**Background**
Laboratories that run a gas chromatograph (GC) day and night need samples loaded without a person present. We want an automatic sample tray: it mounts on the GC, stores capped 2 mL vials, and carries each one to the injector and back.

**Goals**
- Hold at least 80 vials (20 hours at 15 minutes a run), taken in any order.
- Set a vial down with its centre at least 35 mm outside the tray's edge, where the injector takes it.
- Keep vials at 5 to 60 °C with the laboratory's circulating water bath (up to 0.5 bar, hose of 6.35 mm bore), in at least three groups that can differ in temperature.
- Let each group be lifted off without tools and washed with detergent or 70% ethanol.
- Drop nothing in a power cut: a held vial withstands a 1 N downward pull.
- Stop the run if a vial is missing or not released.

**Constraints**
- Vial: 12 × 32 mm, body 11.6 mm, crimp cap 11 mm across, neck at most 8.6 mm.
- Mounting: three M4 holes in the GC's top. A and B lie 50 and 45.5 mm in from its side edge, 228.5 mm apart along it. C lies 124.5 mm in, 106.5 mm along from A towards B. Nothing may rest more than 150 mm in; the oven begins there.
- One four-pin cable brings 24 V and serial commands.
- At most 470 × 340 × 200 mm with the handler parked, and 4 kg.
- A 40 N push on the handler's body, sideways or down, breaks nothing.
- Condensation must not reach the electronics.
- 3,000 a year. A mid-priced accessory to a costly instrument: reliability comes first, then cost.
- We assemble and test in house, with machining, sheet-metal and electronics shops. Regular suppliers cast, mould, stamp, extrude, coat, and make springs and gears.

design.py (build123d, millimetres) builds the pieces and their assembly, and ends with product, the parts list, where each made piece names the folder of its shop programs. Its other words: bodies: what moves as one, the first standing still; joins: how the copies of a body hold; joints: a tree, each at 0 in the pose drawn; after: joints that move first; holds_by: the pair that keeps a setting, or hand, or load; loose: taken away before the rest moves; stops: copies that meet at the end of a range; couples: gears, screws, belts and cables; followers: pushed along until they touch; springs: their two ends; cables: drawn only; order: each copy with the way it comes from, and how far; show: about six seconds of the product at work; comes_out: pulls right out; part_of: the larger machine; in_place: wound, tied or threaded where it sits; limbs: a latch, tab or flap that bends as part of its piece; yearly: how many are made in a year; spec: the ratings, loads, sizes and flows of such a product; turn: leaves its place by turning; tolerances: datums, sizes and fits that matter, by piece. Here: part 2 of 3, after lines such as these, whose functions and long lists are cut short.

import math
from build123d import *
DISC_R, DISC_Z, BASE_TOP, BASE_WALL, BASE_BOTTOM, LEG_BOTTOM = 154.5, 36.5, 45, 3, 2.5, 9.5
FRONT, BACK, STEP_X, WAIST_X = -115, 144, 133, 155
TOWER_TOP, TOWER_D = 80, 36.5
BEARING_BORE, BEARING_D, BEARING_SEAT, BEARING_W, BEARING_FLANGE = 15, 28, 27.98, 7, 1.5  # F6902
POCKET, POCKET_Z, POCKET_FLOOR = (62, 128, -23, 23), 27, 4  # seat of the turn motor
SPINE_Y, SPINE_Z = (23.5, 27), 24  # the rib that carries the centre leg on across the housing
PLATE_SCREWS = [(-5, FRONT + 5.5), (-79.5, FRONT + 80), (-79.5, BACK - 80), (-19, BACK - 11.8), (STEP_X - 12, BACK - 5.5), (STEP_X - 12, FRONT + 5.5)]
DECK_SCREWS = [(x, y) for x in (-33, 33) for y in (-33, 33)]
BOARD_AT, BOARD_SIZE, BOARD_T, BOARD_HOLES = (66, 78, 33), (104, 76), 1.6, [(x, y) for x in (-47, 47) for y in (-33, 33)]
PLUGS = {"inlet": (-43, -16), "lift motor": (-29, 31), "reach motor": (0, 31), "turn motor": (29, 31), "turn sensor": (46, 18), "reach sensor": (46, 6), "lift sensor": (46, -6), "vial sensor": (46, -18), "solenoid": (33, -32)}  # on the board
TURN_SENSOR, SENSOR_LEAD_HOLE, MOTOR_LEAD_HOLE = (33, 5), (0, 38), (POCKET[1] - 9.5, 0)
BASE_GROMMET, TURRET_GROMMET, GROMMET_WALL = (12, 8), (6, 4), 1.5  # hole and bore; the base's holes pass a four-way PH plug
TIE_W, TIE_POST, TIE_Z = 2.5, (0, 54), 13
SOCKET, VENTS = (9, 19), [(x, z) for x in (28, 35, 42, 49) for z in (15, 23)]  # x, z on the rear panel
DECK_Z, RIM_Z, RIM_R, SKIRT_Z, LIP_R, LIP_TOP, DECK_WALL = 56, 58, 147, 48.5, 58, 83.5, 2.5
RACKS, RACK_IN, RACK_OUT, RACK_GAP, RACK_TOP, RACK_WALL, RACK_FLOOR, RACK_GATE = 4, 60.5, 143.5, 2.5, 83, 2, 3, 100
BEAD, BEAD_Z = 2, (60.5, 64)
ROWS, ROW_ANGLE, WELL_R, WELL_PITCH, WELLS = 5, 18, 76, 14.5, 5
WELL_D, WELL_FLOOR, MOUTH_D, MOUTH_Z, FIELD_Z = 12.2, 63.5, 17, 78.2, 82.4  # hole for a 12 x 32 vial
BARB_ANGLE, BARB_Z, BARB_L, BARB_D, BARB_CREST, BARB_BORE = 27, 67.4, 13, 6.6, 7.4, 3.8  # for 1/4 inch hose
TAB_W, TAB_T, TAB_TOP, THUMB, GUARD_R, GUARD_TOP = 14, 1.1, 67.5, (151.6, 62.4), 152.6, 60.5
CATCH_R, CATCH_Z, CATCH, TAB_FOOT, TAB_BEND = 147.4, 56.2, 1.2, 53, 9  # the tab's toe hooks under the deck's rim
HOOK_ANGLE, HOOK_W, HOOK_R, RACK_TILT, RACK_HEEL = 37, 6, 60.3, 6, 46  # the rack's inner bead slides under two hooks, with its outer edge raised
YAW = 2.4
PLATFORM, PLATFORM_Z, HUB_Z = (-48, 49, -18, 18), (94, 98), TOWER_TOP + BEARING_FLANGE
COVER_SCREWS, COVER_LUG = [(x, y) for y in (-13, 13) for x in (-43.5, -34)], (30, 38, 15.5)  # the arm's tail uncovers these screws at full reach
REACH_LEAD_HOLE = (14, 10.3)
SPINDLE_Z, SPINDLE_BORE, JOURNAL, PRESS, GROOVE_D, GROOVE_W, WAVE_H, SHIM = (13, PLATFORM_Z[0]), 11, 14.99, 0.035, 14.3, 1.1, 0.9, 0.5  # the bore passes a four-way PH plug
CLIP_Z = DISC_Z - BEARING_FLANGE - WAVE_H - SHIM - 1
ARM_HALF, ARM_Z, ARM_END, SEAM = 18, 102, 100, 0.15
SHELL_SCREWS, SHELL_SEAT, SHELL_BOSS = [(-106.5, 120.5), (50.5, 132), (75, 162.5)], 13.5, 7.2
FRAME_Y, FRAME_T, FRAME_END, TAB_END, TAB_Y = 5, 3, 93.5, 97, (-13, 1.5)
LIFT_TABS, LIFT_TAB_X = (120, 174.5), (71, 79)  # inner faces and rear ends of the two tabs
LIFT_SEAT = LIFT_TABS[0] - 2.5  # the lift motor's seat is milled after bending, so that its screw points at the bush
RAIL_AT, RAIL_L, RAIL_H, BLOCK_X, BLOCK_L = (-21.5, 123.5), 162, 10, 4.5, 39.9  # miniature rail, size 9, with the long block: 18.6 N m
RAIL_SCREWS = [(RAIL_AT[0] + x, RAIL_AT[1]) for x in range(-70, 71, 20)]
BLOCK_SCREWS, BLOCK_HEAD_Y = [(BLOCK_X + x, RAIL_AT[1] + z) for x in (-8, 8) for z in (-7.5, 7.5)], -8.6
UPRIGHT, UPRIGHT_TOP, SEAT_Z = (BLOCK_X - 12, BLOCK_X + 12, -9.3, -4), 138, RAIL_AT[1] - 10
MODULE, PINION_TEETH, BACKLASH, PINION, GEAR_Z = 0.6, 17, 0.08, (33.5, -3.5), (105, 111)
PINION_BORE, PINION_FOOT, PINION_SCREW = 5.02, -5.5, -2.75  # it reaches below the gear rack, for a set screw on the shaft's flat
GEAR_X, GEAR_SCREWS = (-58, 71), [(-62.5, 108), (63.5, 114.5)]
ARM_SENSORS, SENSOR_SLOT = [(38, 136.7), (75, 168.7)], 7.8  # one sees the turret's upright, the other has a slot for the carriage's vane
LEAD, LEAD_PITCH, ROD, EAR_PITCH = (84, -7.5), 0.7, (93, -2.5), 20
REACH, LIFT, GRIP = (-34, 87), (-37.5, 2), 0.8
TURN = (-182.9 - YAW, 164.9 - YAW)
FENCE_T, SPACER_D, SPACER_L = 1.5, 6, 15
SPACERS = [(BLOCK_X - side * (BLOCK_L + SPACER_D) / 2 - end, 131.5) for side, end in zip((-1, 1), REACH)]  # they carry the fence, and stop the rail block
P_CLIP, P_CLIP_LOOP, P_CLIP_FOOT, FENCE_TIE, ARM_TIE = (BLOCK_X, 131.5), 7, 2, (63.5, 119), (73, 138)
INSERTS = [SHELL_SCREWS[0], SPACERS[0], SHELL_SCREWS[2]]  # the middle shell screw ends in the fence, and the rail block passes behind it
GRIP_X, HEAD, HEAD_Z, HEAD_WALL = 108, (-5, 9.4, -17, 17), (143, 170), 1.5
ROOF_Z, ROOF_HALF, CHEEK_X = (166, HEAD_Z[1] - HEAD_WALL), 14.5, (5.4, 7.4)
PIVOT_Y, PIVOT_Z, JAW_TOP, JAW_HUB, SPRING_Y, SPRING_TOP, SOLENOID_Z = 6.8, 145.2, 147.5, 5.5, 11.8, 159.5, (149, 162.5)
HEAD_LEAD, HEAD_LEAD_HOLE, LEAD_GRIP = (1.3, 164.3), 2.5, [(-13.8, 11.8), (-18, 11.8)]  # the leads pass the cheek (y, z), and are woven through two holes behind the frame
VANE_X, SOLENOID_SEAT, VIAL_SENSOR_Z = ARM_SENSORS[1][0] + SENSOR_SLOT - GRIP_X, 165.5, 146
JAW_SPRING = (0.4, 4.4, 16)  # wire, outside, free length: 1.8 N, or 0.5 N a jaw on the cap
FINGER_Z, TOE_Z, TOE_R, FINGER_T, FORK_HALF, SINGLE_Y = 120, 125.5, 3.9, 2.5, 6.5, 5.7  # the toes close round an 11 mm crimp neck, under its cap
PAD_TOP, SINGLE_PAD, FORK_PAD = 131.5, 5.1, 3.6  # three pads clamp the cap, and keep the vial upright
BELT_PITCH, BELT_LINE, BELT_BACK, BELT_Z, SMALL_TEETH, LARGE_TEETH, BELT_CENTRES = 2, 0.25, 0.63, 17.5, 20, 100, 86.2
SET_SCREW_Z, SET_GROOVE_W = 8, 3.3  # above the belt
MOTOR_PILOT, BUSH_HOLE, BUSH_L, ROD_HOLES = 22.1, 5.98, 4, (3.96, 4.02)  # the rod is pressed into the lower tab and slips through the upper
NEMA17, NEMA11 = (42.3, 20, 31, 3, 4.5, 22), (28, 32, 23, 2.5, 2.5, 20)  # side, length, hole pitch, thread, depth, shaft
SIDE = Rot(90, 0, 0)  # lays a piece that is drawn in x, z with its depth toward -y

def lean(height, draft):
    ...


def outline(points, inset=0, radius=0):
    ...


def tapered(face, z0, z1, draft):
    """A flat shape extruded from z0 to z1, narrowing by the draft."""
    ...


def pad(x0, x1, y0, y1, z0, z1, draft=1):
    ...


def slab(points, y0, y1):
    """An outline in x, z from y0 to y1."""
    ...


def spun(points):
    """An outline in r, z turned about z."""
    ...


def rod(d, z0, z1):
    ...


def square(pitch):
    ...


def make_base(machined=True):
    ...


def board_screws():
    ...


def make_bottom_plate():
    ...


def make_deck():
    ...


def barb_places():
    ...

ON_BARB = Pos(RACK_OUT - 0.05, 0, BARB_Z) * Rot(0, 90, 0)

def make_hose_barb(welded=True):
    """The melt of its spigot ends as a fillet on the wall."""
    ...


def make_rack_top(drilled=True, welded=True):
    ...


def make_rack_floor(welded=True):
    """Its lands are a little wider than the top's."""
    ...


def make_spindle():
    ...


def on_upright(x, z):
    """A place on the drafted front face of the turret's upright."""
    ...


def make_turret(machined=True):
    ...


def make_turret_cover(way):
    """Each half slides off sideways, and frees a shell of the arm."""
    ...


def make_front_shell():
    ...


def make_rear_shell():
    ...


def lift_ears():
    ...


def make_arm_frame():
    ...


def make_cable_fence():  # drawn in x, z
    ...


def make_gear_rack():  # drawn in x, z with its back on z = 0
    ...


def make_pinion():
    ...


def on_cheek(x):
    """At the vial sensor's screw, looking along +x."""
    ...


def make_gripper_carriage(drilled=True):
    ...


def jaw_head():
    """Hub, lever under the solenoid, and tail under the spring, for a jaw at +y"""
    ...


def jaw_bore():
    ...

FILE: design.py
def make_fork_jaw():
    inner = PIVOT_Y - FINGER_T
    finger = [(5, PIVOT_Z), (5, 141.5), (FORK_HALF, 141.5), (FORK_HALF - 0.4, 124), (5.3, FINGER_Z), (3.3, FINGER_Z), (1.5, TOE_Z - 2.7), (1.5, TOE_Z), (3.7, TOE_Z), (3.7, 134.5), (2.6, 136), (2.6, 139)]
    with BuildPart() as jaw:
        add([jaw_head(), slab(finger + [(-x, z) for x, z in finger[::-1]], PIVOT_Y - FINGER_T, PIVOT_Y)])
        for side in (-1, 1):
            add(SIDE * pad(*sorted((side * 1.55, side * 3.7)), TOE_Z - 2.6, TOE_Z - 0.05, FINGER_T - PIVOT_Y, 0.3 - TOE_R, 3))
            add(Rot(0, 0, 90) * slab([(inner, TOE_Z + 0.1), (FORK_PAD, TOE_Z + 0.1), (FORK_PAD + 0.1, PAD_TOP), (inner, PAD_TOP + 1.5)], side * 3.75, side * 6))
        add(jaw_bore(), mode=Mode.SUBTRACT)
    return jaw.part


def make_single_jaw():
    inner = SINGLE_Y
    finger = [(inner, PIVOT_Z), (inner + FINGER_T, PIVOT_Z), (inner + FINGER_T, 124), (inner + 1.6, FINGER_Z), (inner, FINGER_Z), (TOE_R, TOE_Z - 2.7), (TOE_R, TOE_Z),
              (SINGLE_PAD, TOE_Z), (SINGLE_PAD + 0.1, PAD_TOP), (inner, PAD_TOP + 1.5)]
    with BuildPart() as jaw:
        add([jaw_head(), Rot(0, 0, 90) * slab(finger, -2, 2)])
        add(jaw_bore(), mode=Mode.SUBTRACT)
    return jaw.part


def head_side():
    """The open side leans 2.5 degrees"""
    return slab([(HEAD[0], HEAD_Z[0]), (HEAD[1], HEAD_Z[0]), (HEAD[1], HEAD_Z[1]), (HEAD[0] + lean(HEAD_Z[1] - HEAD_Z[0], 2.5), HEAD_Z[1])], *HEAD[2:])


def head_hollow():
    x0, x1, y0, y1 = HEAD
    return pad(x0 - 1, x1 - HEAD_WALL, y0 + HEAD_WALL, y1 - HEAD_WALL, HEAD_Z[0], ROOF_Z[1], 0.6) & head_side()


def make_head_cover():
    with BuildPart() as cover:
        add(pad(*HEAD, *HEAD_Z, 0.6) & head_side())
        add(head_hollow(), mode=Mode.SUBTRACT)
        with Locations((0, SPRING_Y)):
            add(rod(2.4, ROOF_Z[1], HEAD_Z[1]), mode=Mode.SUBTRACT)
    return cover.part


def make_jaw_spring():
    wire, outer, _ = JAW_SPRING
    return make_sleeve(outer - 2 * wire, outer, SPRING_TOP - JAW_TOP)


def make_driver_board():
    with BuildPart() as board:
        with BuildSketch():
            Rectangle(*BOARD_SIZE)
            with Locations(BOARD_HOLES):
                Circle(1.6, mode=Mode.SUBTRACT)
        extrude(amount=BOARD_T)
    return board.part


# Bought parts

def make_pan_screw(d, length):
    r, high = {2: (2, 1.6), 2.2: (2.1, 1.8), 2.5: (2.5, 2.1), 2.9: (2.75, 2.4), 3: (2.8, 2.4)}[d]
    with BuildPart() as screw:
        add(spun([(0, -length), (d / 2, -length), (d / 2, 0), (r, 0), (r, high), (0, high)]))
        fillet(screw.edges().group_by(Axis.Z)[-1], high / 2)
        with PolarLocations(0, 2, angular_range=180):
            add(slab([(-d / 2, high), (-d / 8, high / 3), (d / 8, high / 3), (d / 2, high)], -d / 9, d / 9), mode=Mode.SUBTRACT)
    return screw.part


def make_socket_screw(length, countersunk, d=3):
    r = d / 2
    head, top = ([(r, -1.24 * r), (2.24 * r, 0)], 0) if countersunk else ([(r, 0), (2.75, 0), (2.75, 3)], 3)
    with BuildPart() as screw:
        add(spun([(0, -length), (r, -length), *head, (0, top)]))
        with BuildSketch(Plane.XY.offset(top)):
            RegularPolygon(d / 3 if countersunk else 1.25, 6, major_radius=False)
        extrude(amount=-0.43 * d, mode=Mode.SUBTRACT)
    return screw.part


def make_sleeve(bore, d, length):
    return spun([(bore / 2, 0), (d / 2, 0), (d / 2, length), (bore / 2, length)])


def make_motor_shaft(length):
    return rod(5, -4, length) - pad(2, 3, -3, 3, length - 15, length, 0)


def make_bearing_inner(play=0):
    """The inner ring with its row of balls."""
    ring, balls = 9.6 + play, 11.6 + play
    return spun([(BEARING_BORE / 2, 0), (ring, 0), (ring, 2 - play), (balls, 2 - play), (balls, 5 + play), (ring, 5 + play), (ring, BEARING_W), (BEARING_BORE / 2, BEARING_W)])


def make_bearing_outer():
    with BuildPart() as ring:
        add([make_sleeve(BEARING_BORE, BEARING_D, BEARING_W), make_sleeve(BEARING_BORE, 30.5, BEARING_FLANGE)])
        add([make_bearing_inner(0.02), rod(23.8, 0, 0.5), rod(23.8, BEARING_W - 0.5, BEARING_W)], mode=Mode.SUBTRACT)
    return ring.part


def make_wave_washer():
    wave = lambda r: Edge.make_spline([(r * math.cos(a := math.radians(10 * k)), r * math.sin(a), (WAVE_H - 0.25) / 2 * (1 + math.cos(3 * a))) for k in range(36)], periodic=True)
    return Solid.extrude(Face.make_surface_from_curves(wave(7.6), wave(11)), (0, 0, 0.25))


def make_circlip():
    with BuildPart() as clip:
        with BuildSketch():
            Circle(GROOVE_D / 2 + 2.2)
            with Locations((0, -8)):
                Rectangle(10, 4)
                Rectangle(3.3, 6, mode=Mode.SUBTRACT)
            Circle(GROOVE_D / 2, mode=Mode.SUBTRACT)
        extrude(amount=1)
    return clip.part


def make_stepper(side, length, pitch, thread, deep, shaft):
    with BuildPart() as motor:
        add(pad(-side / 2, side / 2, -side / 2, side / 2, -length, 0, 0))
        chamfer(motor.edges().filter_by(Axis.Z), side / 11)
        add(rod(22, 0, 2))
        add(rod(5.1, -4, 2), mode=Mode.SUBTRACT)
        with Locations(square(pitch)):
            add(rod(thread, -deep, 0), mode=Mode.SUBTRACT)
    return motor.part


def make_lift_motor():
    with BuildPart() as motor:
        with BuildSketch():
            SlotOverall(EAR_PITCH + 5, 5)
            with GridLocations(EAR_PITCH, 1, 2, 1):
                Circle(1.1, mode=Mode.SUBTRACT)
        extrude(amount=-1)
        add([rod(15, -12, 0), rod(5.95, 0, 1.5)])
        add(rod(2.05, -8, 1.5), mode=Mode.SUBTRACT)
    return motor.part


def make_lead_screw():
    end = LIFT_TABS[1] - LIFT_SEAT
    return spun([(0, -8), (1, -8), (1, 2), (2, 2), (2, end - 1.5), (1.48, end - 1.5), (1.48, end + FRAME_T), (0, end + FRAME_T)])


def pitch_radius(teeth):
    return teeth * BELT_PITCH / (2 * math.pi)


def set_screw_places():
    return [Rot(0, 0, a) * Pos(0, 0, SET_SCREW_Z) * Rot(0, 90, 0) for a in (0, 90)]


def make_pulley(teeth, bore, hub):
    """About the belt's middle; the hub lies above, with M3 set screws along x and y."""
    r = pitch_radius(teeth) - BELT_LINE
    with BuildPart() as pulley:
        add([rod(2 * r + 3.8, -4.5, -3.5), rod(2 * r, -3.5, 3.5), rod(2 * r + 3.8, 3.5, 4.5), rod(hub, 4.5, 11.5)])
        add(rod(bore, -4.5, 11.5), mode=Mode.SUBTRACT)
        with Locations(set_screw_places()):
            add(rod(3, 0, hub), mode=Mode.SUBTRACT)
    return pulley.part


def make_belt():
    r0, r1 = pitch_radius(LARGE_TEETH), pitch_radius(SMALL_TEETH)
    a = math.acos((r0 - r1) / BELT_CENTRES)
    with BuildPart() as belt:
        with BuildSketch(Plane.XY.offset(-3)):
            for grow, mode in ((BELT_BACK - BELT_LINE, Mode.ADD), (-BELT_LINE, Mode.SUBTRACT)):
                p, q = [(x + (r + grow) * math.cos(a), (r + grow) * math.sin(a)) for x, r in ((0, r0), (BELT_CENTRES, r1))]
                with BuildLine():
                    Line(p, q)
                    ThreePointArc(q, (BELT_CENTRES + r1 + grow, 0), (q[0], -q[1]))
                    Line((q[0], -q[1]), (p[0], -p[1]))
                    ThreePointArc((p[0], -p[1]), (-r0 - grow, 0), p)
                make_face(mode=mode)
        extrude(amount=6)
    return belt.part


def rail_bar(length, play):
    w, n = 4.5 + play, 3.7 + play
    half = [(w, -play), (w, 2.9), (n, 3.8), (n, 4.4), (w, 5.2), (w, 6.5 + play)]
    return Rot(0, 0, 90) * slab(half + [(-y, z) for y, z in half[::-1]], -length / 2, length / 2)


def make_rail():
    with BuildPart() as rail:
        add(rail_bar(RAIL_L, 0))
        with Locations([(x - RAIL_AT[0], 0, 6.5) for x, _ in RAIL_SCREWS]):
            CounterBoreHole(1.75, 3, 3.5)
    return rail.part


def make_rail_block():
    with BuildPart() as block:
        add([pad(5 - BLOCK_L / 2, BLOCK_L / 2 - 5, -10, 10, 2, RAIL_H, 0), pad(-BLOCK_L / 2, BLOCK_L / 2, -9.7, 9.7, 2, RAIL_H - 0.4, 0)])
        add(rail_bar(BLOCK_L, 0.04), mode=Mode.SUBTRACT)
        with Locations([(x - BLOCK_X, z - RAIL_AT[1], RAIL_H) for x, z in BLOCK_SCREWS]):
            Hole(1.5, 3)
    return block.part


def make_sensor():
    with BuildPart() as sensor:
        add([pad(-3, 3, -2.5, 2.5, 0, 2, 0), pad(3, 13, -2.5, 2.5, 0, 6.5, 0)])
        add(rod(2.7, 0, 2), mode=Mode.SUBTRACT)
        with Locations((6, 0), (10, 0)):
            add(rod(3, 6.5, 7))
    return sensor.part


def make_slot_sensor():
    with BuildPart() as sensor:
        add([pad(-3, 3, -2.5, 2.5, 0, 2, 0), pad(3, 2 * SENSOR_SLOT - 3, -2.5, 2.5, 0, 8, 0)])
        add([rod(2.7, 0, 2), pad(SENSOR_SLOT - 1.6, SENSOR_SLOT + 1.6, -2.5, 2.5, 2.5, 8, 0)], mode=Mode.SUBTRACT)
    return sensor.part


def make_vial_sensor():
    """Its back lies on z = 0; the lenses look along +x, which is down on to the cap's metal rim."""
    with BuildPart() as sensor:
        add(pad(-2.5, 2.5, -4, 4, -3.6, 0, 0))
        add(rod(2, -3.2, 0), mode=Mode.SUBTRACT)
        with Locations([Pos(2.5, y, -1.8) * Rot(0, 90, 0) for y in (-1.8, 1.8)]):
            add(rod(2.8, 0, 0.5))
    return sensor.part


def make_solenoid():
    low, top = SOLENOID_Z
    return pad(-5, 5, -7, 7, low, top, 0) - [rod(3.1, low, low + 6), rod(2.5, top - 4, top)]


def make_grommet(hole, bore):
    r, lip = hole / 2, hole / 2 + 1.5
    return spun([(bore / 2, -GROMMET_WALL - 1.5), (lip, -GROMMET_WALL - 1.5), (lip, -GROMMET_WALL), (r, -GROMMET_WALL), (r, 0), (lip, 0), (lip, 1.5), (bore / 2, 1.5)])


def make_cable_bush():
    """Slit, so that it goes round the harness once the plugs have passed, and springs open in the bore."""
    length = PLATFORM_Z[1] - SPINDLE_Z[0] + 1.5
    return make_sleeve(SPINDLE_BORE - 1, SPINDLE_BORE + 0.04, length) - pad(-SPINDLE_BORE, 0, -0.3, 0.3, 0, length, 0)


def make_p_clip():
    with BuildPart() as clip:
        with BuildSketch(Plane.YZ):
            Polygon((-P_CLIP_LOOP, 0), (3.3, 0), (3.3, P_CLIP_FOOT), (-P_CLIP_LOOP, P_CLIP_FOOT), align=None)
            with Locations((-P_CLIP_LOOP, 2.7)):
                Circle(2.6)
                Circle(1.8, mode=Mode.SUBTRACT)
        extrude(amount=3.2, both=True)
        add(rod(2.9, 0, P_CLIP_FOOT), mode=Mode.SUBTRACT)
    return clip.part


def make_tie(x0, x1, y0, y1, radius):
    """A cable tie drawn closed round a box, with its head at +x."""
    box, middle = [(x0, y0), (x1, y0), (x1, y1), (x0, y1)], (y0 + y1) / 2
    return tapered(outline(box, -1, radius) - outline(box, 0, radius), 0, TIE_W, 0) + pad(x1 + 0.2, x1 + 3.6, middle - 2.5, middle + 2.5, -1.1, TIE_W + 1.1, 0)


def make_socket():
    with BuildPart() as socket:
        add(spun([(0, -7.5), (8, -7.5), (8, -2.5), (9.5, -2.5), (9.5, 0), (8, 0), (8, 11.5), (6.6, 11.5), (6.6, 1), (0, 1)]))
        with PolarLocations(3.8, 4, 45):
            add(rod(1.5, -12, 9.5))
    return socket.part


def make_socket_nut():
    with BuildPart() as nut:
        with BuildSketch():
            RegularPolygon(9, 6, major_radius=False)
            Circle(8, mode=Mode.SUBTRACT)
        extrude(amount=2)
    return nut.part


def make_vial():  # 12 x 32 with an 11 mm crimp cap
    return spun([(0, 0), (5.8, 0), (5.8, 19.5), (4.2, 23), (4.2, 26.5), (5.5, 26.5), (5.5, 32), (0, 32), (0, 31), (3, 31), (3, 23), (4.8, 19), (4.8, 1), (0, 1)])


ON_ARM = Rot(0, 0, YAW)
ON_HEAD = ON_ARM * Pos(GRIP_X, 0)
DOWN = Rot(180, 0, 0)
VIAL_R = WELL_R + 2 * WELL_PITCH


def on_frame(x, z, out=0):
    """A place on the front face of the arm's frame."""
    return ON_ARM * SIDE * Pos(x, z, out - FRAME_Y)


if __name__ == "__main__":
    rack_top, rack_floor, barb, sensor, spring, grommet, spacer = make_rack_top(), make_rack_floor(), make_hose_barb(), make_sensor(), make_jaw_spring(), make_grommet(*BASE_GROMMET), make_sleeve(3.2, SPACER_D, SPACER_L)
    outer_ring, inner_ring = make_bearing_outer(), make_bearing_inner()
    m3x8, m3x25, m25x6, m25x5, m2x4, tapping = make_pan_screw(3, 8), make_pan_screw(3, 25), make_pan_screw(2.5, 6), make_pan_screw(2.5, 5), make_pan_screw(2, 4), make_pan_screw(2.9, 9.5)
    sunk6, sunk8, cap6, insert, set_screw, pin = make_socket_screw(6, True), make_socket_screw(8, True), make_socket_screw(6, False), make_sleeve(3, 4, -4), rod(3, -5, 0), rod(2, 0, 14)
    racks = [Rot(0, 0, 360 / RACKS * k - 90) for k in range(RACKS)]
    bearings = [Pos(0, 0, HUB_Z) * DOWN, Pos(0, 0, DISC_Z - BEARING_FLANGE)]
    turn_motor, reach_motor, lift_motor = Pos(BELT_CENTRES, 0, POCKET_Z) * DOWN, ON_ARM * Pos(*PINION, PLATFORM_Z[0]), ON_ARM * Pos(*LEAD, LIFT_SEAT)
    small, large = Pos(BELT_CENTRES, 0, BELT_Z) * DOWN, Pos(0, 0, BELT_Z)
    walls = [Pos(*MOTOR_LEAD_HOLE, POCKET_Z - POCKET_FLOOR), Pos(*SENSOR_LEAD_HOLE, BASE_TOP - BASE_WALL)]
    pinion = ON_ARM * Pos(*PINION, GEAR_Z[0]) * Rot(0, 0, 90)
    socket = Pos(SOCKET[0], BACK - 1 - BASE_BOTTOM, SOCKET[1]) * Rot(-90, 0, 0)
    assembly = Compound(children=[
        Location() * make_base(),  # Base
        Location() * make_bottom_plate(),  # Bottom plate
        Location() * make_deck(),  # Deck
        *[place * rack_top for place in racks],  # Rack top
        *[place * rack_floor for place in racks],  # Rack floor
        *[rack * place * ON_BARB * barb for rack in racks for place in barb_places()],  # Hose barb
        ON_ARM * make_spindle(),  # Spindle
        ON_ARM * make_turret(),  # Turret
        ON_ARM * make_turret_cover(1),  # Turret cover
        ON_ARM * make_turret_cover(-1),  # Rear turret cover
        ON_ARM * make_arm_frame(),  # Arm frame
        on_frame(0, 0, SPACER_L) * make_cable_fence(),  # Cable fence
        ON_ARM * SIDE * make_front_shell(),  # Front shell
        ON_ARM * SIDE * make_rear_shell(),  # Rear shell
        on_frame(0, 0) * make_gear_rack(),  # Gear rack
        pinion * make_pinion(),  # Pinion
        ON_HEAD * make_gripper_carriage(),  # Gripper carriage
        ON_HEAD * Rot(0, 0, 180) * make_fork_jaw(),  # Fork jaw
        ON_HEAD * make_single_jaw(),  # Single jaw
        ON_HEAD * make_head_cover(),  # Head cover
        *[ON_HEAD * Pos(0, y, JAW_TOP) * spring for y in (-SPRING_Y, SPRING_Y)],  # Jaw spring
        Pos(*BOARD_AT) * DOWN * make_driver_board(),  # Driver board
        *[place * outer_ring for place in bearings],  # Bearing outer ring
        *[place * inner_ring for place in bearings],  # Bearing inner ring
        Pos(0, 0, CLIP_Z + 1 + SHIM) * make_wave_washer(),  # Wave washer
        Pos(0, 0, CLIP_Z + 1) * make_sleeve(15.1, 21, SHIM),  # Shim
        Pos(0, 0, CLIP_Z) * make_circlip(),  # Circlip
        turn_motor * make_stepper(*NEMA17),  # Turn motor
        turn_motor * make_motor_shaft(NEMA17[5]),  # Turn motor shaft
        small * make_pulley(SMALL_TEETH, 5, 16),  # Motor pulley
        large * make_pulley(LARGE_TEETH, BEARING_BORE, 26),  # Spindle pulley
        *[pulley * place * Pos(0, 0, r + 5) * set_screw for pulley, radii in ((small, (2, 2.5)), (large, (GROOVE_D / 2,) * 2)) for place, r in zip(set_screw_places(), radii)],  # Set screw, thread lock
        large * make_belt(),  # Belt
        reach_motor * make_stepper(*NEMA11),  # Reach motor
        reach_motor * Rot(0, 0, 90) * make_motor_shaft(NEMA11[5]),  # Reach motor shaft
        pinion * Pos(5, 0, PINION_SCREW) * Rot(0, 90, 0) * rod(3, -3, 0),  # Pinion screw, thread lock
        on_frame(*RAIL_AT) * make_rail(),  # Rail
        on_frame(BLOCK_X, RAIL_AT[1]) * make_rail_block(),  # Rail block
        lift_motor * make_lift_motor(),  # Lift motor
        lift_motor * make_lead_screw(),  # Lead screw
        ON_ARM * Pos(*LEAD, LIFT_TABS[1] + (FRAME_T - BUSH_L) / 2) * make_sleeve(3, 6, BUSH_L),  # Bush
        ON_ARM * Pos(*ROD, LIFT_TABS[0] - FRAME_T + 0.5) * rod(4, 0, 60),  # Guide rod
        ON_HEAD * make_solenoid(),  # Solenoid
        ON_HEAD * rod(3, JAW_TOP, SOLENOID_Z[0] + 6),  # Solenoid plunger
        *[ON_HEAD * Pos(-7, y, PIVOT_Z) * Rot(0, 90, 0) * pin for y in (-PIVOT_Y, PIVOT_Y)],  # Jaw pin
        *[place * sensor for place in (Pos(*TURN_SENSOR, BASE_TOP), on_frame(*ARM_SENSORS[0]))],  # Home sensor
        on_frame(*ARM_SENSORS[1]) * make_slot_sensor(),  # Lift sensor
        ON_HEAD * on_cheek(CHEEK_X[0] + lean(ROOF_Z[1] - VIAL_SENSOR_Z, 0.6)) * make_vial_sensor(),  # Vial sensor
        *[place * Pos(0, 0, GROMMET_WALL) * grommet for place in walls],  # Grommet
        ON_ARM * Pos(*REACH_LEAD_HOLE, PLATFORM_Z[0] + GROMMET_WALL) * make_grommet(*TURRET_GROMMET),  # Turret grommet
        Pos(0, 0, SPINDLE_Z[0] - 1) * make_cable_bush(),  # Cable bush
        Pos(*TIE_POST, TIE_Z) * Rot(0, 0, 180) * make_tie(-9.5, 3.2, -3.2, 3.2, 3.1),  # Base tie
        ON_ARM * on_upright(*P_CLIP) * make_p_clip(),  # Cable clip
        on_frame(FENCE_TIE[0] - TIE_W / 2, FENCE_TIE[1], SPACER_L) * Rot(0, 90, 0) * make_tie(-FENCE_T - 2.6, 0, -3.4, 3.4, 0.1),  # Fence tie
        ON_ARM * Pos(ARM_TIE[0], FRAME_Y, ARM_TIE[1] - TIE_W / 2) * Rot(0, 0, -90) * make_tie(-FRAME_T - 1.6, 0, -3.4, 3.4, 0.1),  # Arm tie
        *[on_frame(*p) * spacer for p in SPACERS],  # Fence spacer
        socket * make_socket(),  # Socket
        socket * Pos(0, 0, BASE_BOTTOM) * make_socket_nut(),  # Socket nut
        *[Pos(*p) * DOWN * sunk8 for p in PLATE_SCREWS],  # Plate screw
        *[Pos(*p, BASE_TOP + DECK_WALL) * m3x8 for p in DECK_SCREWS],  # Deck screw
        *[Pos(*p, BOARD_AT[2] - BOARD_T) * DOWN * m3x8 for p in board_screws()],  # Board screw
        *[turn_motor * Pos(*p, POCKET_FLOOR) * m3x8 for p in square(NEMA17[2])],  # Turn motor screw, thread lock
        *[reach_motor * Pos(*p, PLATFORM_Z[1] - PLATFORM_Z[0]) * m25x6 for p in square(NEMA11[2])],  # Reach motor screw, thread lock
        *[ON_ARM * Pos(*p, LIFT_SEAT - 1) * DOWN * m2x4 for p in lift_ears()],  # Lift motor screw, thread lock
        *[ON_ARM * Pos(*p, PLATFORM_Z[1]) * tapping for p in COVER_SCREWS],  # Cover screw
        *[place * m25x5 for place in [Pos(*TURN_SENSOR, BASE_TOP + 2)] + [on_frame(*p, 2) for p in ARM_SENSORS]],  # Sensor screw
        *[on_frame(*p, 2) * m25x5 for p in GEAR_SCREWS],  # Gear rack screw
        *[on_frame(*p, 3) * cap6 for p in RAIL_SCREWS],  # Rail screw, thread lock
        *[on_frame(*p, FRAME_Y - BLOCK_HEAD_Y) * sunk6 for p in BLOCK_SCREWS],  # Block screw, thread lock
        ON_ARM * on_upright(*P_CLIP) * Pos(0, 0, P_CLIP_FOOT) * m25x5,  # Clip screw
        *[on_frame(*p, -FRAME_T) * insert for p in INSERTS],  # Insert
        *[on_frame(*p, SPACER_L + FENCE_T) * m3x25 for p in SPACERS],  # Fence screw
        *[on_frame(*p, FRAME_Y + SHELL_SEAT) * m3x25 for p in SHELL_SCREWS[::2]],  # Shell screw
        on_frame(*SHELL_SCREWS[1], FRAME_Y + SHELL_SEAT) * make_pan_screw(3, 4),  # Middle shell screw
        ON_HEAD * Pos(0, 0, SOLENOID_SEAT) * m25x6,  # Solenoid screw, thread lock
        ON_HEAD * on_cheek(CHEEK_X[1] - 0.25) * make_socket_screw(4, True, 2),  # Vial sensor screw
        ON_HEAD * Pos(0, SPRING_Y, HEAD_Z[1]) * make_pan_screw(2.2, 6.5),  # Head screw
        Pos(0, VIAL_R, WELL_FLOOR) * make_vial(),  # Vial
    ])


def copies(name, count):
    return [f"{name}-{k + 1}" for k in range(count)]


def on_arm(x, y, z):
    return tuple((ON_ARM * Pos(x, y, z)).position)


def made(folder, material, finish, **more):
    return {"folder": folder, "material": material, "finish": finish, **more}


def bought(name, material, finish, grams, threads=(), **more):
    threads = [{"male": male, "d": d, "pitch": pitch, "from": start, "to": end} for male, d, pitch, start, end in threads]
    return {"bought": name, "material": material, "finish": finish, "grams": grams, "threads": threads, **more}


def put(names, way, travel, **more):
    return {"put": [names] if isinstance(names, str) else names, "from": way, "travel": travel, **more}


def stepper_threads(side, length, pitch, thread, deep, shaft):
    return [(False, thread, {3: 0.5, 2.5: 0.45}[thread], (x, y, 0), (x, y, -deep)) for x, y in square(pitch)]


def pulley_threads(bore, hub):
    return [(False, 3, 0.5, (bore * x, bore * y, 8), (hub * x, hub * y, 8)) for x, y in ((1, 0), (0, 1))]


def outward(angle):
    """Away from the axis, at an angle from the front."""
    return Vector(0, -1).rotate(Axis.Z, angle)


def barb_mouth(angle):
    return outward(angle) * (RACK_OUT + BARB_L - 1) + (0, 0, BARB_Z)


def rack_tilt(angle):
    """A rack swings up about its inner corners, under the hooks."""
    return {"at": outward(angle) * RACK_HEEL + (0, 0, BEAD_Z[1]), "axis": outward(angle - 90), "angle": RACK_TILT}


def rack_way(angle):
    return outward(angle) * math.cos(math.radians(RACK_TILT)) + (0, 0, math.sin(math.radians(RACK_TILT)))


def act(name, grip, at, by, curve, **more):
    return {"act": name, "from": 0, "to": curve[-1][0], "grip": grip, "at": at, "hold": "Base-1", "by": by, "curve": curve, "source": "worked", **more}


def plug_point(plug):
    return Vector(BOARD_AT[0] + PLUGS[plug][0], BOARD_AT[1] - PLUGS[plug][1], BOARD_AT[2] - BOARD_T - 6)


def lead(d, plug, *through, pin=0):
    """A cable from a plug on the board."""
    return {"d": d, "finish": "black rubber", "through": [["frame", plug_point(plug) + (pin, 0, 0), BELOW], *through]}


def riding(body, place, way):
    return [body, on_arm(*place), on_arm(*way)]


def spindle_lead(d, plug, x, y, *through, pin=0):
    """A cable that is tied to the post, and passes under the pulley and up the spindle's bore."""
    tie = Vector(TIE_POST) + (6.3 + x, y, TIE_Z + 1)
    runs = [["frame", tie + (8, 0, 6), (-1, 0, 0)], ["frame", tie, BELOW], ["frame", (tie.X, tie.Y - 8, 7), (0, -1, 0)], ["frame", (x, y + 7, 7), (0, -1, 0)]]
    return lead(d, plug, *runs, ["frame", (x, y, SPINDLE_Z[0]), ABOVE], riding("turret", (x, y, PLATFORM_Z[1]), ABOVE), *through, pin=pin)


def arm_lead(d, plug, u, v, *through, pin=0):
    """Fine-stranded, at u, v in a braided sleeve that rolls in the trough from the clip to the fence's tie."""
    high, low, lane, edge = P_CLIP[1] - P_CLIP_LOOP, ARM_Z + 4.5, FRAME_Y - SPACER_L - FENCE_T - 2, UPRIGHT[1] + 2.2
    r, bend, (x, z) = (high - low) / 2, P_CLIP[0] - REACH[1] - 4.5, FENCE_TIE
    turret = [*[((along, u - 1.8, PLATFORM_Z[1] + 2.3 + v / 2), (1, 0, 0)) for along in (6, edge - 2)], ((edge + v, u - 7.2, low), ABOVE), ((edge + v, u - 7.2, high - 6), ABOVE), ((edge + v - 0.5, u - 10.7, high + v - 1.5), (-0.6, -0.6, 0.5)),
              *[((P_CLIP[0] + along, lane + 2 + u, high + v), (-1, 0, 0)) for along in (7, -3.5)]]
    arm = [((bend, lane + u, high + v), (-1, 0, 0)), ((bend - r - v, lane + u, low + r), BELOW), ((bend, lane + u, low - v), (1, 0, 0)), ((x - 30, lane + u, low - v), (1, 0, 0)), ((x, lane + 0.7 + u / 2, z - 2 * v), (1, 0, 0))]
    return spindle_lead(d, plug, 2 * u, 2 * v, *[riding("turret", *p) for p in turret], *[riding("arm", *p) for p in arm], *through, pin=pin)


def past_fence(k):
    return [riding("arm", (FENCE_TIE[0] + 4.5 + k, -13.3, FENCE_TIE[1] + 6), ABOVE), riding("arm", (FENCE_TIE[0] + 4.5 + k, -12.5, ARM_TIE[1]), (0, 0.6, 1))]


def head_lead(d, plug, u, v, *through, pin=0):
    """It passes behind the frame, hangs there in a loop for the whole lift, and is woven through the carriage."""
    (x, z), back, (near, far), (y, hole) = ARM_TIE, FRAME_Y + FRAME_T, [Vector(GRIP_X + a, b + u / 2) for a, b in LEAD_GRIP], HEAD_LEAD
    arm = [((x - 8, FRAME_Y, z + 11 + v), (0, 1, 0)), ((x - 8, back, z + 11 + v), (0, 1, 0)), ((x + u, back + 0.8, z + 2), BELOW), ((x + u, back + 0.8, z - 2), BELOW)]
    head = [(((x + far.X) / 2, far.Y, z - 12 + v), (1, 0, 0)), ((far.X + v / 2, far.Y, z - 3), ABOVE), ((far.X + v / 2, far.Y, ROOF_Z[1]), ABOVE), ((near.X - v / 2, near.Y, ROOF_Z[1]), BELOW), ((near.X - v / 2, near.Y, ROOF_Z[0]), BELOW),
            ((near.X + 1, FRAME_Y, hole + v / 2), (0, -1, 0)), ((ARM_END - 2, y + u / 2, hole + v / 2), (1, 0, 0)), ((GRIP_X - CHEEK_X[0] - 0.3, y + u / 2, hole + v / 2), (1, 0, 0)), ((GRIP_X - 3.6, 4.8, hole + v / 2), (0.6, 1, 0))]
    return arm_lead(d, plug, u, v, *past_fence(u), *[riding("arm", *p) for p in arm], *[riding("head", *p) for p in head + list(through)], pin=pin)


ALONG, ACROSS, FRONTWARD, ABOVE, BELOW = on_arm(1, 0, 0), on_arm(0, 1, 0), on_arm(0, -1, 0), (0, 0, 1), (0, 0, -1)
CARRY, STROKE, ON_CAP = 4 * ROW_ANGLE, TOE_Z - WELL_FLOOR - 26.2, 0.12
CLEAR = 130  # moved so far, a rack or vial is clear of the arm
TURN_RATIO, REACH_RATIO, LIFT_RATIO = SMALL_TEETH / LARGE_TEETH, -math.pi * MODULE * PINION_TEETH / 360, -LEAD_PITCH / 360
LIGHT, GREY, BLACK = "#c4c4c2 plastic", "#858983 plastic", "black plastic"
BEARING, RAIL = "flanged stainless ball bearing SF6902-ZZ, 15 x 28 x 7", "profile rail and carriage miniature 9, long, 162 long, 2.55 kN"
TURN_MOTOR, REACH_MOTOR = "hybrid stepper motor NEMA 17, 20 long, D shaft, 1 A, 0.14 N m", "hybrid stepper motor NEMA 11, 32 long, D shaft, 0.67 A, 0.06 N m"
LIFT_MOTOR, SOLENOID = "can stepper motor 15 x 12 with lead screw M4 x 0.7, 0.2 A, 0.004 N m", "latching box-frame push solenoid 24 V, 24 W in 20 ms pulses, 10 x 14 x 13.5, stroke 0.8, 8 N"
SOCKET_NAME = "round panel socket GX16, 4 pins, 5 A"
RAIL_SCREW = copies("Rail screw, thread lock", len(RAIL_SCREWS))
ARM_BODY = ["Arm frame-1", "Front shell-1", "Rear shell-1", "Gear rack-1", "Rail-1", "Lift motor-1", "Bush-1", "Guide rod-1", "Cable fence-1", "Fence tie-1", "Arm tie-1", "Home sensor-2", "Lift sensor-1", "Sensor screw-2", "Sensor screw-3", "Middle shell screw-1",
            *RAIL_SCREW, *copies("Insert", 3), *[copy for name in ("Lift motor screw, thread lock", "Gear rack screw", "Fence spacer", "Fence screw", "Shell screw") for copy in copies(name, 2)]]
HEAD_BODY = ["Gripper carriage-1", "Head cover-1", "Head screw-1", "Solenoid-1", "Solenoid screw, thread lock-1", "Vial sensor-1", "Vial sensor screw-1", *copies("Jaw pin", 2), *copies("Jaw spring", 2)]

product = {
    "name": "Gas chromatograph sample tray, 100 vials",
    "yearly": 3000,
    "pieces": {
        "Base": made("base", "aluminium A380", "#bdb9b8 paint"),
        "Bottom plate": made("bottom_plate", "aluminium 5052-H32", "aluminium"),
        "Deck": made("deck", "PC-ABS", LIGHT),
        "Rack top": made("rack_top", "PP", GREY, set=True),
        "Rack floor": made("rack_floor", "PP", GREY, set=True),
        "Hose barb": made("hose_barb", "PP", GREY, set=True),
        "Spindle": made("spindle", "stainless steel 303", "stainless steel"),
        "Turret": made("turret", "aluminium A380", "aluminium"),
        "Turret cover": made("turret_cover", "PC-ABS", LIGHT),
        "Rear turret cover": made("rear_turret_cover", "PC-ABS", LIGHT),
        "Arm frame": made("arm_frame", "aluminium 5052-H32", "aluminium"),
        "Cable fence": made("cable_fence", "galvanised steel DX51D", "zinc steel"),
        "Front shell": made("front_shell", "PC-ABS", LIGHT),
        "Rear shell": made("rear_shell", "PC-ABS", LIGHT),
        "Gear rack": made("gear_rack", "acetal (POM)", "white plastic"),
        "Pinion": made("pinion", "brass C360", "brass"),
        "Gripper carriage": made("gripper_carriage", "acetal (POM)", BLACK),
        "Fork jaw": made("fork_jaw", "acetal (POM)", BLACK),
        "Single jaw": made("single_jaw", "acetal (POM)", BLACK),
        "Head cover": made("head_cover", "PC-ABS", LIGHT),
        "Jaw spring": made("jaw_spring", "stainless steel 304", "stainless steel"),
        "Driver board": made("driver_board", "FR4", "green"),
        "Bearing outer ring": bought(BEARING, "stainless steel 440C", "ground steel", 11),
        "Bearing inner ring": bought(BEARING, "stainless steel 440C", "ground steel", 8),
        "Wave washer": bought("wave spring washer 15 x 22 x 0.25, for 15 mm shaft, 35 N", "spring steel", "bright steel", 0.4, flexible=True),
        "Shim": bought("shim ring 15 x 21 x 0.5, steel, DIN 988", "spring steel", "bright steel", 0.7),
        "Circlip": bought("shaft circlip DIN 471 15 x 1, groove 14.3 x 1.1", "spring steel", "blackened steel", 0.7, flexible=True),

        "Turn motor": bought(TURN_MOTOR, "laminated steel", "black paint", 126, stepper_threads(*NEMA17)),
        "Turn motor shaft": bought(TURN_MOTOR, "stainless steel 303", "ground steel", 4),
        "Motor pulley": bought("GT2 pulley, 20 teeth, bore 5, two set screws", "aluminium 6061", "aluminium", 6, pulley_threads(2.5, 8)),
        "Spindle pulley": bought("GT2 pulley, 100 teeth, bore 15, two set screws", "aluminium 6061", "aluminium", 75, pulley_threads(7.5, 13)),
        "Set screw, thread lock": {"bought": "ISO4026 M3x5"},
        "Pinion screw, thread lock": {"bought": "ISO4026 M3x3"},
        "Belt": bought("timing belt round-tooth 2 mm, 6 wide, endless, 300 long, 150 teeth", "rubber", "black rubber", 2.3, flexible=True),
        "Reach motor": bought(REACH_MOTOR, "laminated steel", "black paint", 107, stepper_threads(*NEMA11)),
        "Reach motor shaft": bought(REACH_MOTOR, "stainless steel 303", "ground steel", 4),
        "Rail": bought(RAIL, "bearing steel", "ground steel", 61),
        "Rail block": bought(RAIL, "bearing steel", "ground steel", 26, [(False, 3, 0.5, (x - BLOCK_X, z - RAIL_AT[1], RAIL_H), (x - BLOCK_X, z - RAIL_AT[1], RAIL_H - 3)) for x, z in BLOCK_SCREWS]),
        "Lift motor": bought(LIFT_MOTOR, "steel", "zinc steel", 12),
        "Lead screw": bought(LIFT_MOTOR, "stainless steel 303", "stainless steel", 5, [(True, 4, LEAD_PITCH, (0, 0, 2), (0, 0, 55.5))]),
        "Bush": bought("sintered bronze bush 3 x 6 x 4", "sintered bronze", "bronze", 0.56),
        "Guide rod": bought("hardened dowel pin 4 m6 x 60, steel, ISO 8734", "hardened steel", "ground steel", 6),
        "Solenoid": bought(SOLENOID, "steel", "blackened steel", 10, [(False, 2.5, 0.45, (0, 0, SOLENOID_Z[1]), (0, 0, SOLENOID_Z[1] - 4))]),
        "Solenoid plunger": bought(SOLENOID, "steel", "nickel", 0.5),
        "Jaw pin": {"bought": "ISO2338 2x14"},
        "Home sensor": bought("reflective optical sensor 5 V, 20 mA, screw mount, three leads", "PC", BLACK, 0.7),
        "Lift sensor": bought("slotted optical sensor 5 V, 20 mA, 3.2 slot, dark-on, screw mount, three leads", "PC", BLACK, 0.7),
        "Vial sensor": bought("reflective optical sensor 5 V, 20 mA, 10 to 15 range, tapped M2, three leads", "PC", BLACK, 0.2, [(False, 2, 0.4, (0, 0, 0), (0, 0, -3.2))]),
        "Grommet": bought("open rubber grommet, 8 bore, 12 groove, 15 across, for a 1.5 mm wall", "rubber", "black rubber", 0.6),
        "Turret grommet": bought("rubber grommet for a 6 mm hole, 6 x 4, 1.5 mm panel", "rubber", "black rubber", 0.23),
        **{name: bought("cable tie 2.5 x 100, nylon, 80 N", "pa66", "white plastic", 0.3, flexible=True) for name in ("Base tie", "Fence tie", "Arm tie")},
        "Cable bush": bought("slit nylon tube 11 x 10, cut to length", "pa66", "white plastic", 1.6, flexible=True),
        "Cable clip": bought("nylon P-clip for a 3.5 mm cable", "pa66", "white plastic", 0.2),
        "Fence spacer": bought("aluminium round spacer M3 x 15, plain, outside 6", "aluminium 6061", "aluminium", 0.8),
        "Socket": bought(SOCKET_NAME, "zinc alloy, nickel plated", "nickel", 12, [(True, 16, 1, (0, 0, 0), (0, 0, 11.5))]),
        "Socket nut": bought(SOCKET_NAME, "brass, nickel plated", "nickel", 1.4, [(False, 16, 1, (0, 0, 0), (0, 0, 2))]),
        **{name: {"bought": "ISO7045 M3x8"} for name in ("Deck screw", "Board screw", "Turn motor screw, thread lock")},
        **{name: {"bought": "ISO7045 M2.5x6"} for name in ("Reach motor screw, thread lock", "Solenoid screw, thread lock")},
        **{name: {"bought": "ISO7045 M2.5x5"} for name in ("Sensor screw", "Gear rack screw", "Clip screw")},
        "Plate screw": {"bought": "ISO10642 M3x8"},
        "Block screw, thread lock": {"bought": "ISO10642 M3x6"},
        "Rail screw, thread lock": {"bought": "ISO4762 M3x6"},
        "Lift motor screw, thread lock": {"bought": "ISO7045 M2x4"},
        "Insert": {"bought": "INSERT M3x4"},
        "Shell screw": {"bought": "ISO7045 M3x25", "finish": "blackened steel"},
        "Middle shell screw": {"bought": "ISO7045 M3x4", "finish": "blackened steel"},
        "Fence screw": {"bought": "ISO7045 M3x25"},
        "Vial sensor screw": {"bought": "ISO10642 M2x4"},
        "Cover screw": {"bought": "TAPPING 2.9x9.5"},
        "Head screw": {"bought": "TAPPING 2.2x6.5"},
        "Vial": bought("vial 12x32, 2 mL, with 11 mm crimp cap", "glass", "clear", 3, prop=True),
    },
    "bodies": {
        "frame": ["Base-1"],
        "turret": ["Spindle-1", "Turret-1", "Turret grommet-1", "Cable clip-1", "Clip screw-1", "Turret cover-1", "Rear turret cover-1", "Wave washer-1", "Shim-1", "Circlip-1", "Spindle pulley-1", *copies("Set screw, thread lock", 4)[2:],
                   "Reach motor-1", "Rail block-1", "Cable bush-1", *copies("Bearing inner ring", 2), *copies("Reach motor screw, thread lock", 4), *copies("Cover screw", 4), *copies("Block screw, thread lock", 4)],
        "arm": ARM_BODY, "head": HEAD_BODY, "plunger": ["Solenoid plunger-1"], "fork jaw": ["Fork jaw-1"], "single jaw": ["Single jaw-1"],
        "turn rotor": ["Turn motor shaft-1", "Motor pulley-1", *copies("Set screw, thread lock", 2)], "reach rotor": ["Reach motor shaft-1", "Pinion-1", "Pinion screw, thread lock-1"], "lift rotor": ["Lead screw-1"],
        "front rack": ["Rack top-1", "Rack floor-1", *copies("Hose barb", 2)], "vial": ["Vial-1"],
    },
    "joins": [
        *[[f"Rack top-{k}", f"Rack floor-{k}", "weld"] for k in range(1, RACKS + 1)], *[[f"Rack top-{k}", "Deck-1", "snap"] for k in range(2, RACKS + 1)],
        *[[f"Hose barb-{k + 1}", f"Rack top-{k // 2 + 1}", "weld"] for k in range(2 * RACKS)],
        *[[name, "Base-1", "press"] for name in copies("Bearing outer ring", 2)], *[[name, "Gripper carriage-1", "press"] for name in copies("Jaw pin", 2)],
        *[[name, "Rear shell-1", "press"] for name in copies("Insert", 3)],  # knurled and melted in
        ["Spindle-1", "Turret-1", "press"], ["Cable bush-1", "Spindle-1", "clamp"], ["Guide rod-1", "Arm frame-1", "press"], ["Bush-1", "Arm frame-1", "press"],
        ["Base tie-1", "Base-1", "tie"], ["Fence tie-1", "Cable fence-1", "tie"], ["Arm tie-1", "Arm frame-1", "tie"],
    ],
    "joints": [
        {"name": "turn motor", "type": "hinge", "on": "frame", "moves": "turn rotor", "at": (BELT_CENTRES, 0, BELT_Z), "axis": ABOVE, "range": [a / TURN_RATIO for a in TURN]},
        {"name": "turn", "type": "hinge", "on": "frame", "moves": "turret", "at": (0, 0, TOWER_TOP), "axis": ABOVE, "range": TURN},
        {"name": "reach motor", "type": "hinge", "on": "turret", "moves": "reach rotor", "at": on_arm(*PINION, GEAR_Z[0]), "axis": ABOVE, "range": sorted(s / REACH_RATIO for s in REACH)},
        {"name": "reach", "type": "slide", "on": "turret", "moves": "arm", "at": on_arm(BLOCK_X, 0, RAIL_AT[1]), "axis": ALONG, "range": REACH},
        {"name": "lift motor", "type": "hinge", "on": "arm", "moves": "lift rotor", "at": on_arm(*LEAD, LIFT_TABS[0]), "axis": ABOVE, "range": sorted(s / LIFT_RATIO for s in LIFT)},
        {"name": "lift", "type": "slide", "on": "arm", "moves": "head", "at": on_arm(*ROD, ROOF_Z[0]), "axis": ABOVE, "range": LIFT},
        {"name": "grip", "type": "slide", "on": "head", "moves": "plunger", "at": on_arm(GRIP_X, 0, SOLENOID_Z[0]), "axis": BELOW, "range": [0, GRIP]},
        {"name": "fork jaw", "type": "hinge", "on": "head", "moves": "fork jaw", "at": on_arm(GRIP_X, -PIVOT_Y, PIVOT_Z), "axis": on_arm(-1, 0, 0), "range": [0, 9.2]},
        {"name": "single jaw", "type": "hinge", "on": "head", "moves": "single jaw", "at": on_arm(GRIP_X, PIVOT_Y, PIVOT_Z), "axis": ALONG, "range": [0, 9.2]},
        {"name": "rack", "type": "turn-slide", "on": "frame", "moves": "front rack", "at": rack_tilt(0)["at"], "axis": rack_way(0), "about": rack_tilt(0)["axis"], "range": {"turn": [0, RACK_TILT], "slide": [0, CLEAR]},
         "after": {"tab": TAB_BEND, "rack.turn": RACK_TILT}, "comes_out": True, "holds_by": "hand"},
        {"name": "vial", "type": "turn-slide", "on": "frame", "moves": "vial", "at": (0, 0, WELL_FLOOR), "axis": ABOVE, "range": {"slide": [0, CLEAR], "turn": [-CARRY, 0]}, "after": {"vial.slide": CLEAR}, "loose": True},
    ],
    "limbs": [{"name": "tab", "of": "Rack top-1", "box": [(RIM_R - 2, -TAB_W / 2 - 0.5, TAB_FOOT - 0.5), (DISC_R, TAB_W / 2 + 0.5, TAB_TOP - 2)], "at": (0, TAB_T / 2 - RIM_R, TAB_TOP - TAB_T), "axis": (1, 0, 0), "range": [0, TAB_BEND]}],
    "stops": [
        {"joint": "rack.turn", "at": 0, "between": ["Rack floor-1", "Deck-1"]},
        *[{"joint": "turn", "at": a, "between": ["Turret-1", "Base-1"]} for a in TURN],
        *[{"joint": "reach", "at": s, "between": [spacer, "Rail block-1"]} for s, spacer in zip(REACH, copies("Fence spacer", 2))],
        *[{"joint": "lift", "at": s, "between": ["Gripper carriage-1", "Arm frame-1"]} for s in LIFT],
    ],
    "couples": [
        {"follows": "turn", "drive": "turn motor", "ratio": TURN_RATIO, "between": ["Spindle pulley-1", "Motor pulley-1"], "belt": "Belt-1"},
        {"follows": "reach", "drive": "reach motor", "ratio": REACH_RATIO, "between": ["Gear rack-1", "Pinion-1"]},
        {"follows": "lift", "drive": "lift motor", "ratio": LIFT_RATIO, "between": ["Gripper carriage-1", "Lead screw-1"]},
    ],
    "followers": [{"joint": jaw.lower(), "between": [f"{jaw}-1", "Solenoid plunger-1"], "toward": -1} for jaw in ("Fork jaw", "Single jaw")],
    "springs": [{"copy": f"Jaw spring-{k}", "from": [jaw, on_arm(GRIP_X, y, JAW_TOP)], "to": ["head", on_arm(GRIP_X, y, SPRING_TOP)]} for k, jaw, y in ((1, "fork jaw", -SPRING_Y), (2, "single jaw", SPRING_Y))],
    "cables": [
        lead(4, "inlet", ["frame", (SOCKET[0], BACK - 1 - BASE_BOTTOM - 12, SOCKET[1]), (0, 1, 0)]),
        lead(3, "turn motor", ["frame", (MOTOR_LEAD_HOLE[0], SPINE_Y[0] + 4, 12), (0, -1, 0)], ["frame", (*MOTOR_LEAD_HOLE, POCKET_Z - POCKET_FLOOR - 1), ABOVE], ["frame", (BELT_CENTRES + NEMA17[0] / 2, 0, POCKET_Z + NEMA17[1] - 4), (-1, 0, 0)]),
        lead(1.6, "turn sensor", ["frame", (60, 38, 21), (-1, 0, 0)], ["frame", (15, 38, 22), (-1, 0, 0.2)], ["frame", (*SENSOR_LEAD_HOLE, BASE_TOP - 5), ABOVE], ["frame", (*SENSOR_LEAD_HOLE, BASE_TOP + 2), ABOVE],
             ["frame", (24, 24, BASE_TOP + 7), (1, -0.8, 0)], ["frame", (TURN_SENSOR[0] + 6, TURN_SENSOR[1] + 2.5, BASE_TOP + 4), (0, -1, 0)]),
        spindle_lead(2.4, "reach motor", 1.8, 3, riding("turret", (8, 6.5, 100.5), (1, 0.7, 0)), riding("turret", (*REACH_LEAD_HOLE, PLATFORM_Z[0]), BELOW), riding("turret", (24, 19, 82), (1, 0.3, -1)),
                     riding("turret", (PINION[0], PINION[1] + NEMA11[0] / 2, PLATFORM_Z[0] - NEMA11[1] + 5), (0, -1, 0))),
        arm_lead(1.5, "lift motor", 0, 1, riding("arm", (FENCE_TIE[0] + 5.5, -13.3, 113), (0.5, 0, -1)), riding("arm", (LEAD[0] - 5.3, LEAD[1] - 5.3, 110), (1, 0.5, 0))),
        arm_lead(1.3, "reach sensor", -1, 0, *past_fence(-1), riding("arm", (60, 1.5, ARM_SENSORS[0][1]), (-1, 0, 0)), riding("arm", (ARM_SENSORS[0][0] + 13, 1.5, ARM_SENSORS[0][1]), (-1, 0, 0))),
        arm_lead(1.3, "lift sensor", 1, 0, *past_fence(1), riding("arm", (76, 3, 152), (0.5, 0.2, 1)), riding("arm", (ARM_SENSORS[1][0] + 5, 3.3, ARM_SENSORS[1][1] - 2.5), ABOVE)),
        head_lead(1.3, "vial sensor", 0, -1, ((GRIP_X + 1, 7.5, HEAD_LEAD[1]), (1, 0.2, 0)), ((GRIP_X + 3.8, 8, SOLENOID_Z[1] - 3), BELOW), ((GRIP_X + 3.8, 8, SOLENOID_Z[0] + 0.5), BELOW), ((GRIP_X + 3.8, 4, SOLENOID_Z[0] - 0.9), (0, -1, 0))),
        *[head_lead(0.7, "solenoid", 0.8 * k, 0.8, ((GRIP_X - 1 + k, 5.8, SOLENOID_Z[1]), BELOW), pin=k) for k in (-1, 1)],
    ],
    "order": [
        {"put": ["Base-1"]},
        put(["Bearing outer ring-1", "Bearing inner ring-1"], ABOVE, 15), put(["Bearing outer ring-2", "Bearing inner ring-2"], BELOW, 50),
        put(copies("Grommet", 2), ABOVE, 25), put(["Turn motor-1", "Turn motor shaft-1"], ABOVE, 50), put(copies("Turn motor screw, thread lock", 4), BELOW, 35),
        put("Home sensor-1", ABOVE, 40), put("Sensor screw-1", ABOVE, 40), put("Deck-1", ABOVE, 60), put(copies("Deck screw", 4), ABOVE, 50),
        {"group": "gripper", "steps": [
            {"put": ["Gripper carriage-1"]}, put(["Solenoid-1", "Solenoid plunger-1"], BELOW, 30), put("Solenoid screw, thread lock-1", ABOVE, 15), put("Vial sensor-1", BELOW, 15), put("Vial sensor screw-1", ALONG, 10),
            put(copies("Jaw spring", 2), BELOW, 25), put(["Fork jaw-1", "Single jaw-1"], BELOW, 15), put(copies("Jaw pin", 2), ALONG, 20), put("Head cover-1", ABOVE, 35), put("Head screw-1", ABOVE, 15)]},
        {"group": "pinion", "steps": [{"put": ["Pinion-1"]}, put("Pinion screw, thread lock-1", ACROSS, 10)]},
        {"group": "reach drive", "steps": [{"put": ["Reach motor-1", "Reach motor shaft-1"]}, put("@pinion", ABOVE, 20)]},
        {"group": "turret", "steps": [{"put": ["Turret-1"]}, put("Spindle-1", BELOW, 45), put("Cable bush-1", BELOW, 90), put("Turret grommet-1", ABOVE, 10), put("@reach drive", BELOW, 65), put(copies("Reach motor screw, thread lock", 4), ABOVE, 50),
                                      put("Cable clip-1", FRONTWARD, 15), put("Clip screw-1", FRONTWARD, 15)]},
        {"group": "rear shell", "steps": [{"put": ["Rear shell-1"]}, put(copies("Insert", 3), FRONTWARD, 20)]},
        {"group": "arm", "steps": [
            {"put": ["Arm frame-1"]}, put("Bush-1", ABOVE, 10), put(["Rail-1", "Rail block-1"], FRONTWARD, 25),
            put(RAIL_SCREW[:4], FRONTWARD, 25), put(RAIL_SCREW[4:], FRONTWARD, 25, aside={"Rail block-1": on_arm(-45, 0, 0)}),
            put(["Gear rack-1", "Home sensor-2", "Lift sensor-1"], FRONTWARD, 25), put([*copies("Gear rack screw", 2), "Sensor screw-2", "Sensor screw-3"], FRONTWARD, 25),
            {"put": ["@gripper"], "path": [(0, 0, -6), on_arm(30, 0, 0)]}, put("Guide rod-1", ABOVE, 65), put(["Lift motor-1", "Lead screw-1"], BELOW, 80), put(copies("Lift motor screw, thread lock", 2), BELOW, 20),
            put("@turret", FRONTWARD, 40), put(copies("Block screw, thread lock", 4), FRONTWARD, 20), {"put": ["Arm tie-1"], "in_place": "tied"}, put("@rear shell", ACROSS, 25),
            put(copies("Fence spacer", 2), FRONTWARD, 25), put("Cable fence-1", FRONTWARD, 20), put(copies("Fence screw", 2), FRONTWARD, 35), {"put": ["Fence tie-1"], "in_place": "tied"},
            put("Front shell-1", FRONTWARD, 30), put([*copies("Shell screw", 2), "Middle shell screw-1"], FRONTWARD, 35)]},
        put("@arm", ABOVE, 80), put("Wave washer-1", BELOW, 40), put("Shim-1", BELOW, 40), put("Circlip-1", BELOW, 40),
        put("Turret cover-1", FRONTWARD, 70), put("Rear turret cover-1", ACROSS, 70),
        put(copies("Cover screw", 4), ABOVE, 30, aside=dict.fromkeys([*ARM_BODY, *HEAD_BODY, "Lead screw-1", "Solenoid plunger-1", "Fork jaw-1", "Single jaw-1"], on_arm(REACH[1], 0, 0))),
        {"group": "large pulley", "steps": [{"put": ["Spindle pulley-1"]}, put("Set screw, thread lock-3", (1, 0, 0), 30), put("Set screw, thread lock-4", (0, 1, 0), 30)]},
        {"group": "small pulley", "steps": [{"put": ["Motor pulley-1"]}, put("Set screw, thread lock-1", (1, 0, 0), 10), put("Set screw, thread lock-2", (0, -1, 0), 10)]},
        put("@large pulley", BELOW, 35), put("@small pulley", BELOW, 25), {"put": ["Belt-1"], "in_place": "wound"},  # looped on with the small pulley, then tensioned at the motor's slots
        put("Driver board-1", BELOW, 40), put(copies("Board screw", 4), BELOW, 40), {"put": ["Base tie-1"], "in_place": "tied"},
        {"group": "bottom", "steps": [{"put": ["Bottom plate-1"]}, put("Socket-1", (0, -1, 0), 20), put("Socket nut-1", (0, 1, 0), 15)]},
        put("@bottom", BELOW, 40), put(copies("Plate screw", 6), BELOW, 15),
        *[{"group": f"rack {k + 1}", "steps": [{"put": [f"Rack floor-{k + 1}"]}, put(f"Rack top-{k + 1}", ABOVE, 15),
                                                *[put(f"Hose barb-{2 * k + n + 1}", outward(90 * k + a), 8) for n, a in enumerate((-BARB_ANGLE, BARB_ANGLE))]]} for k in range(RACKS)],
        *[put(f"@rack {k + 1}", rack_way(90 * k), CLEAR, turn=rack_tilt(90 * k)) for k in range(RACKS)],
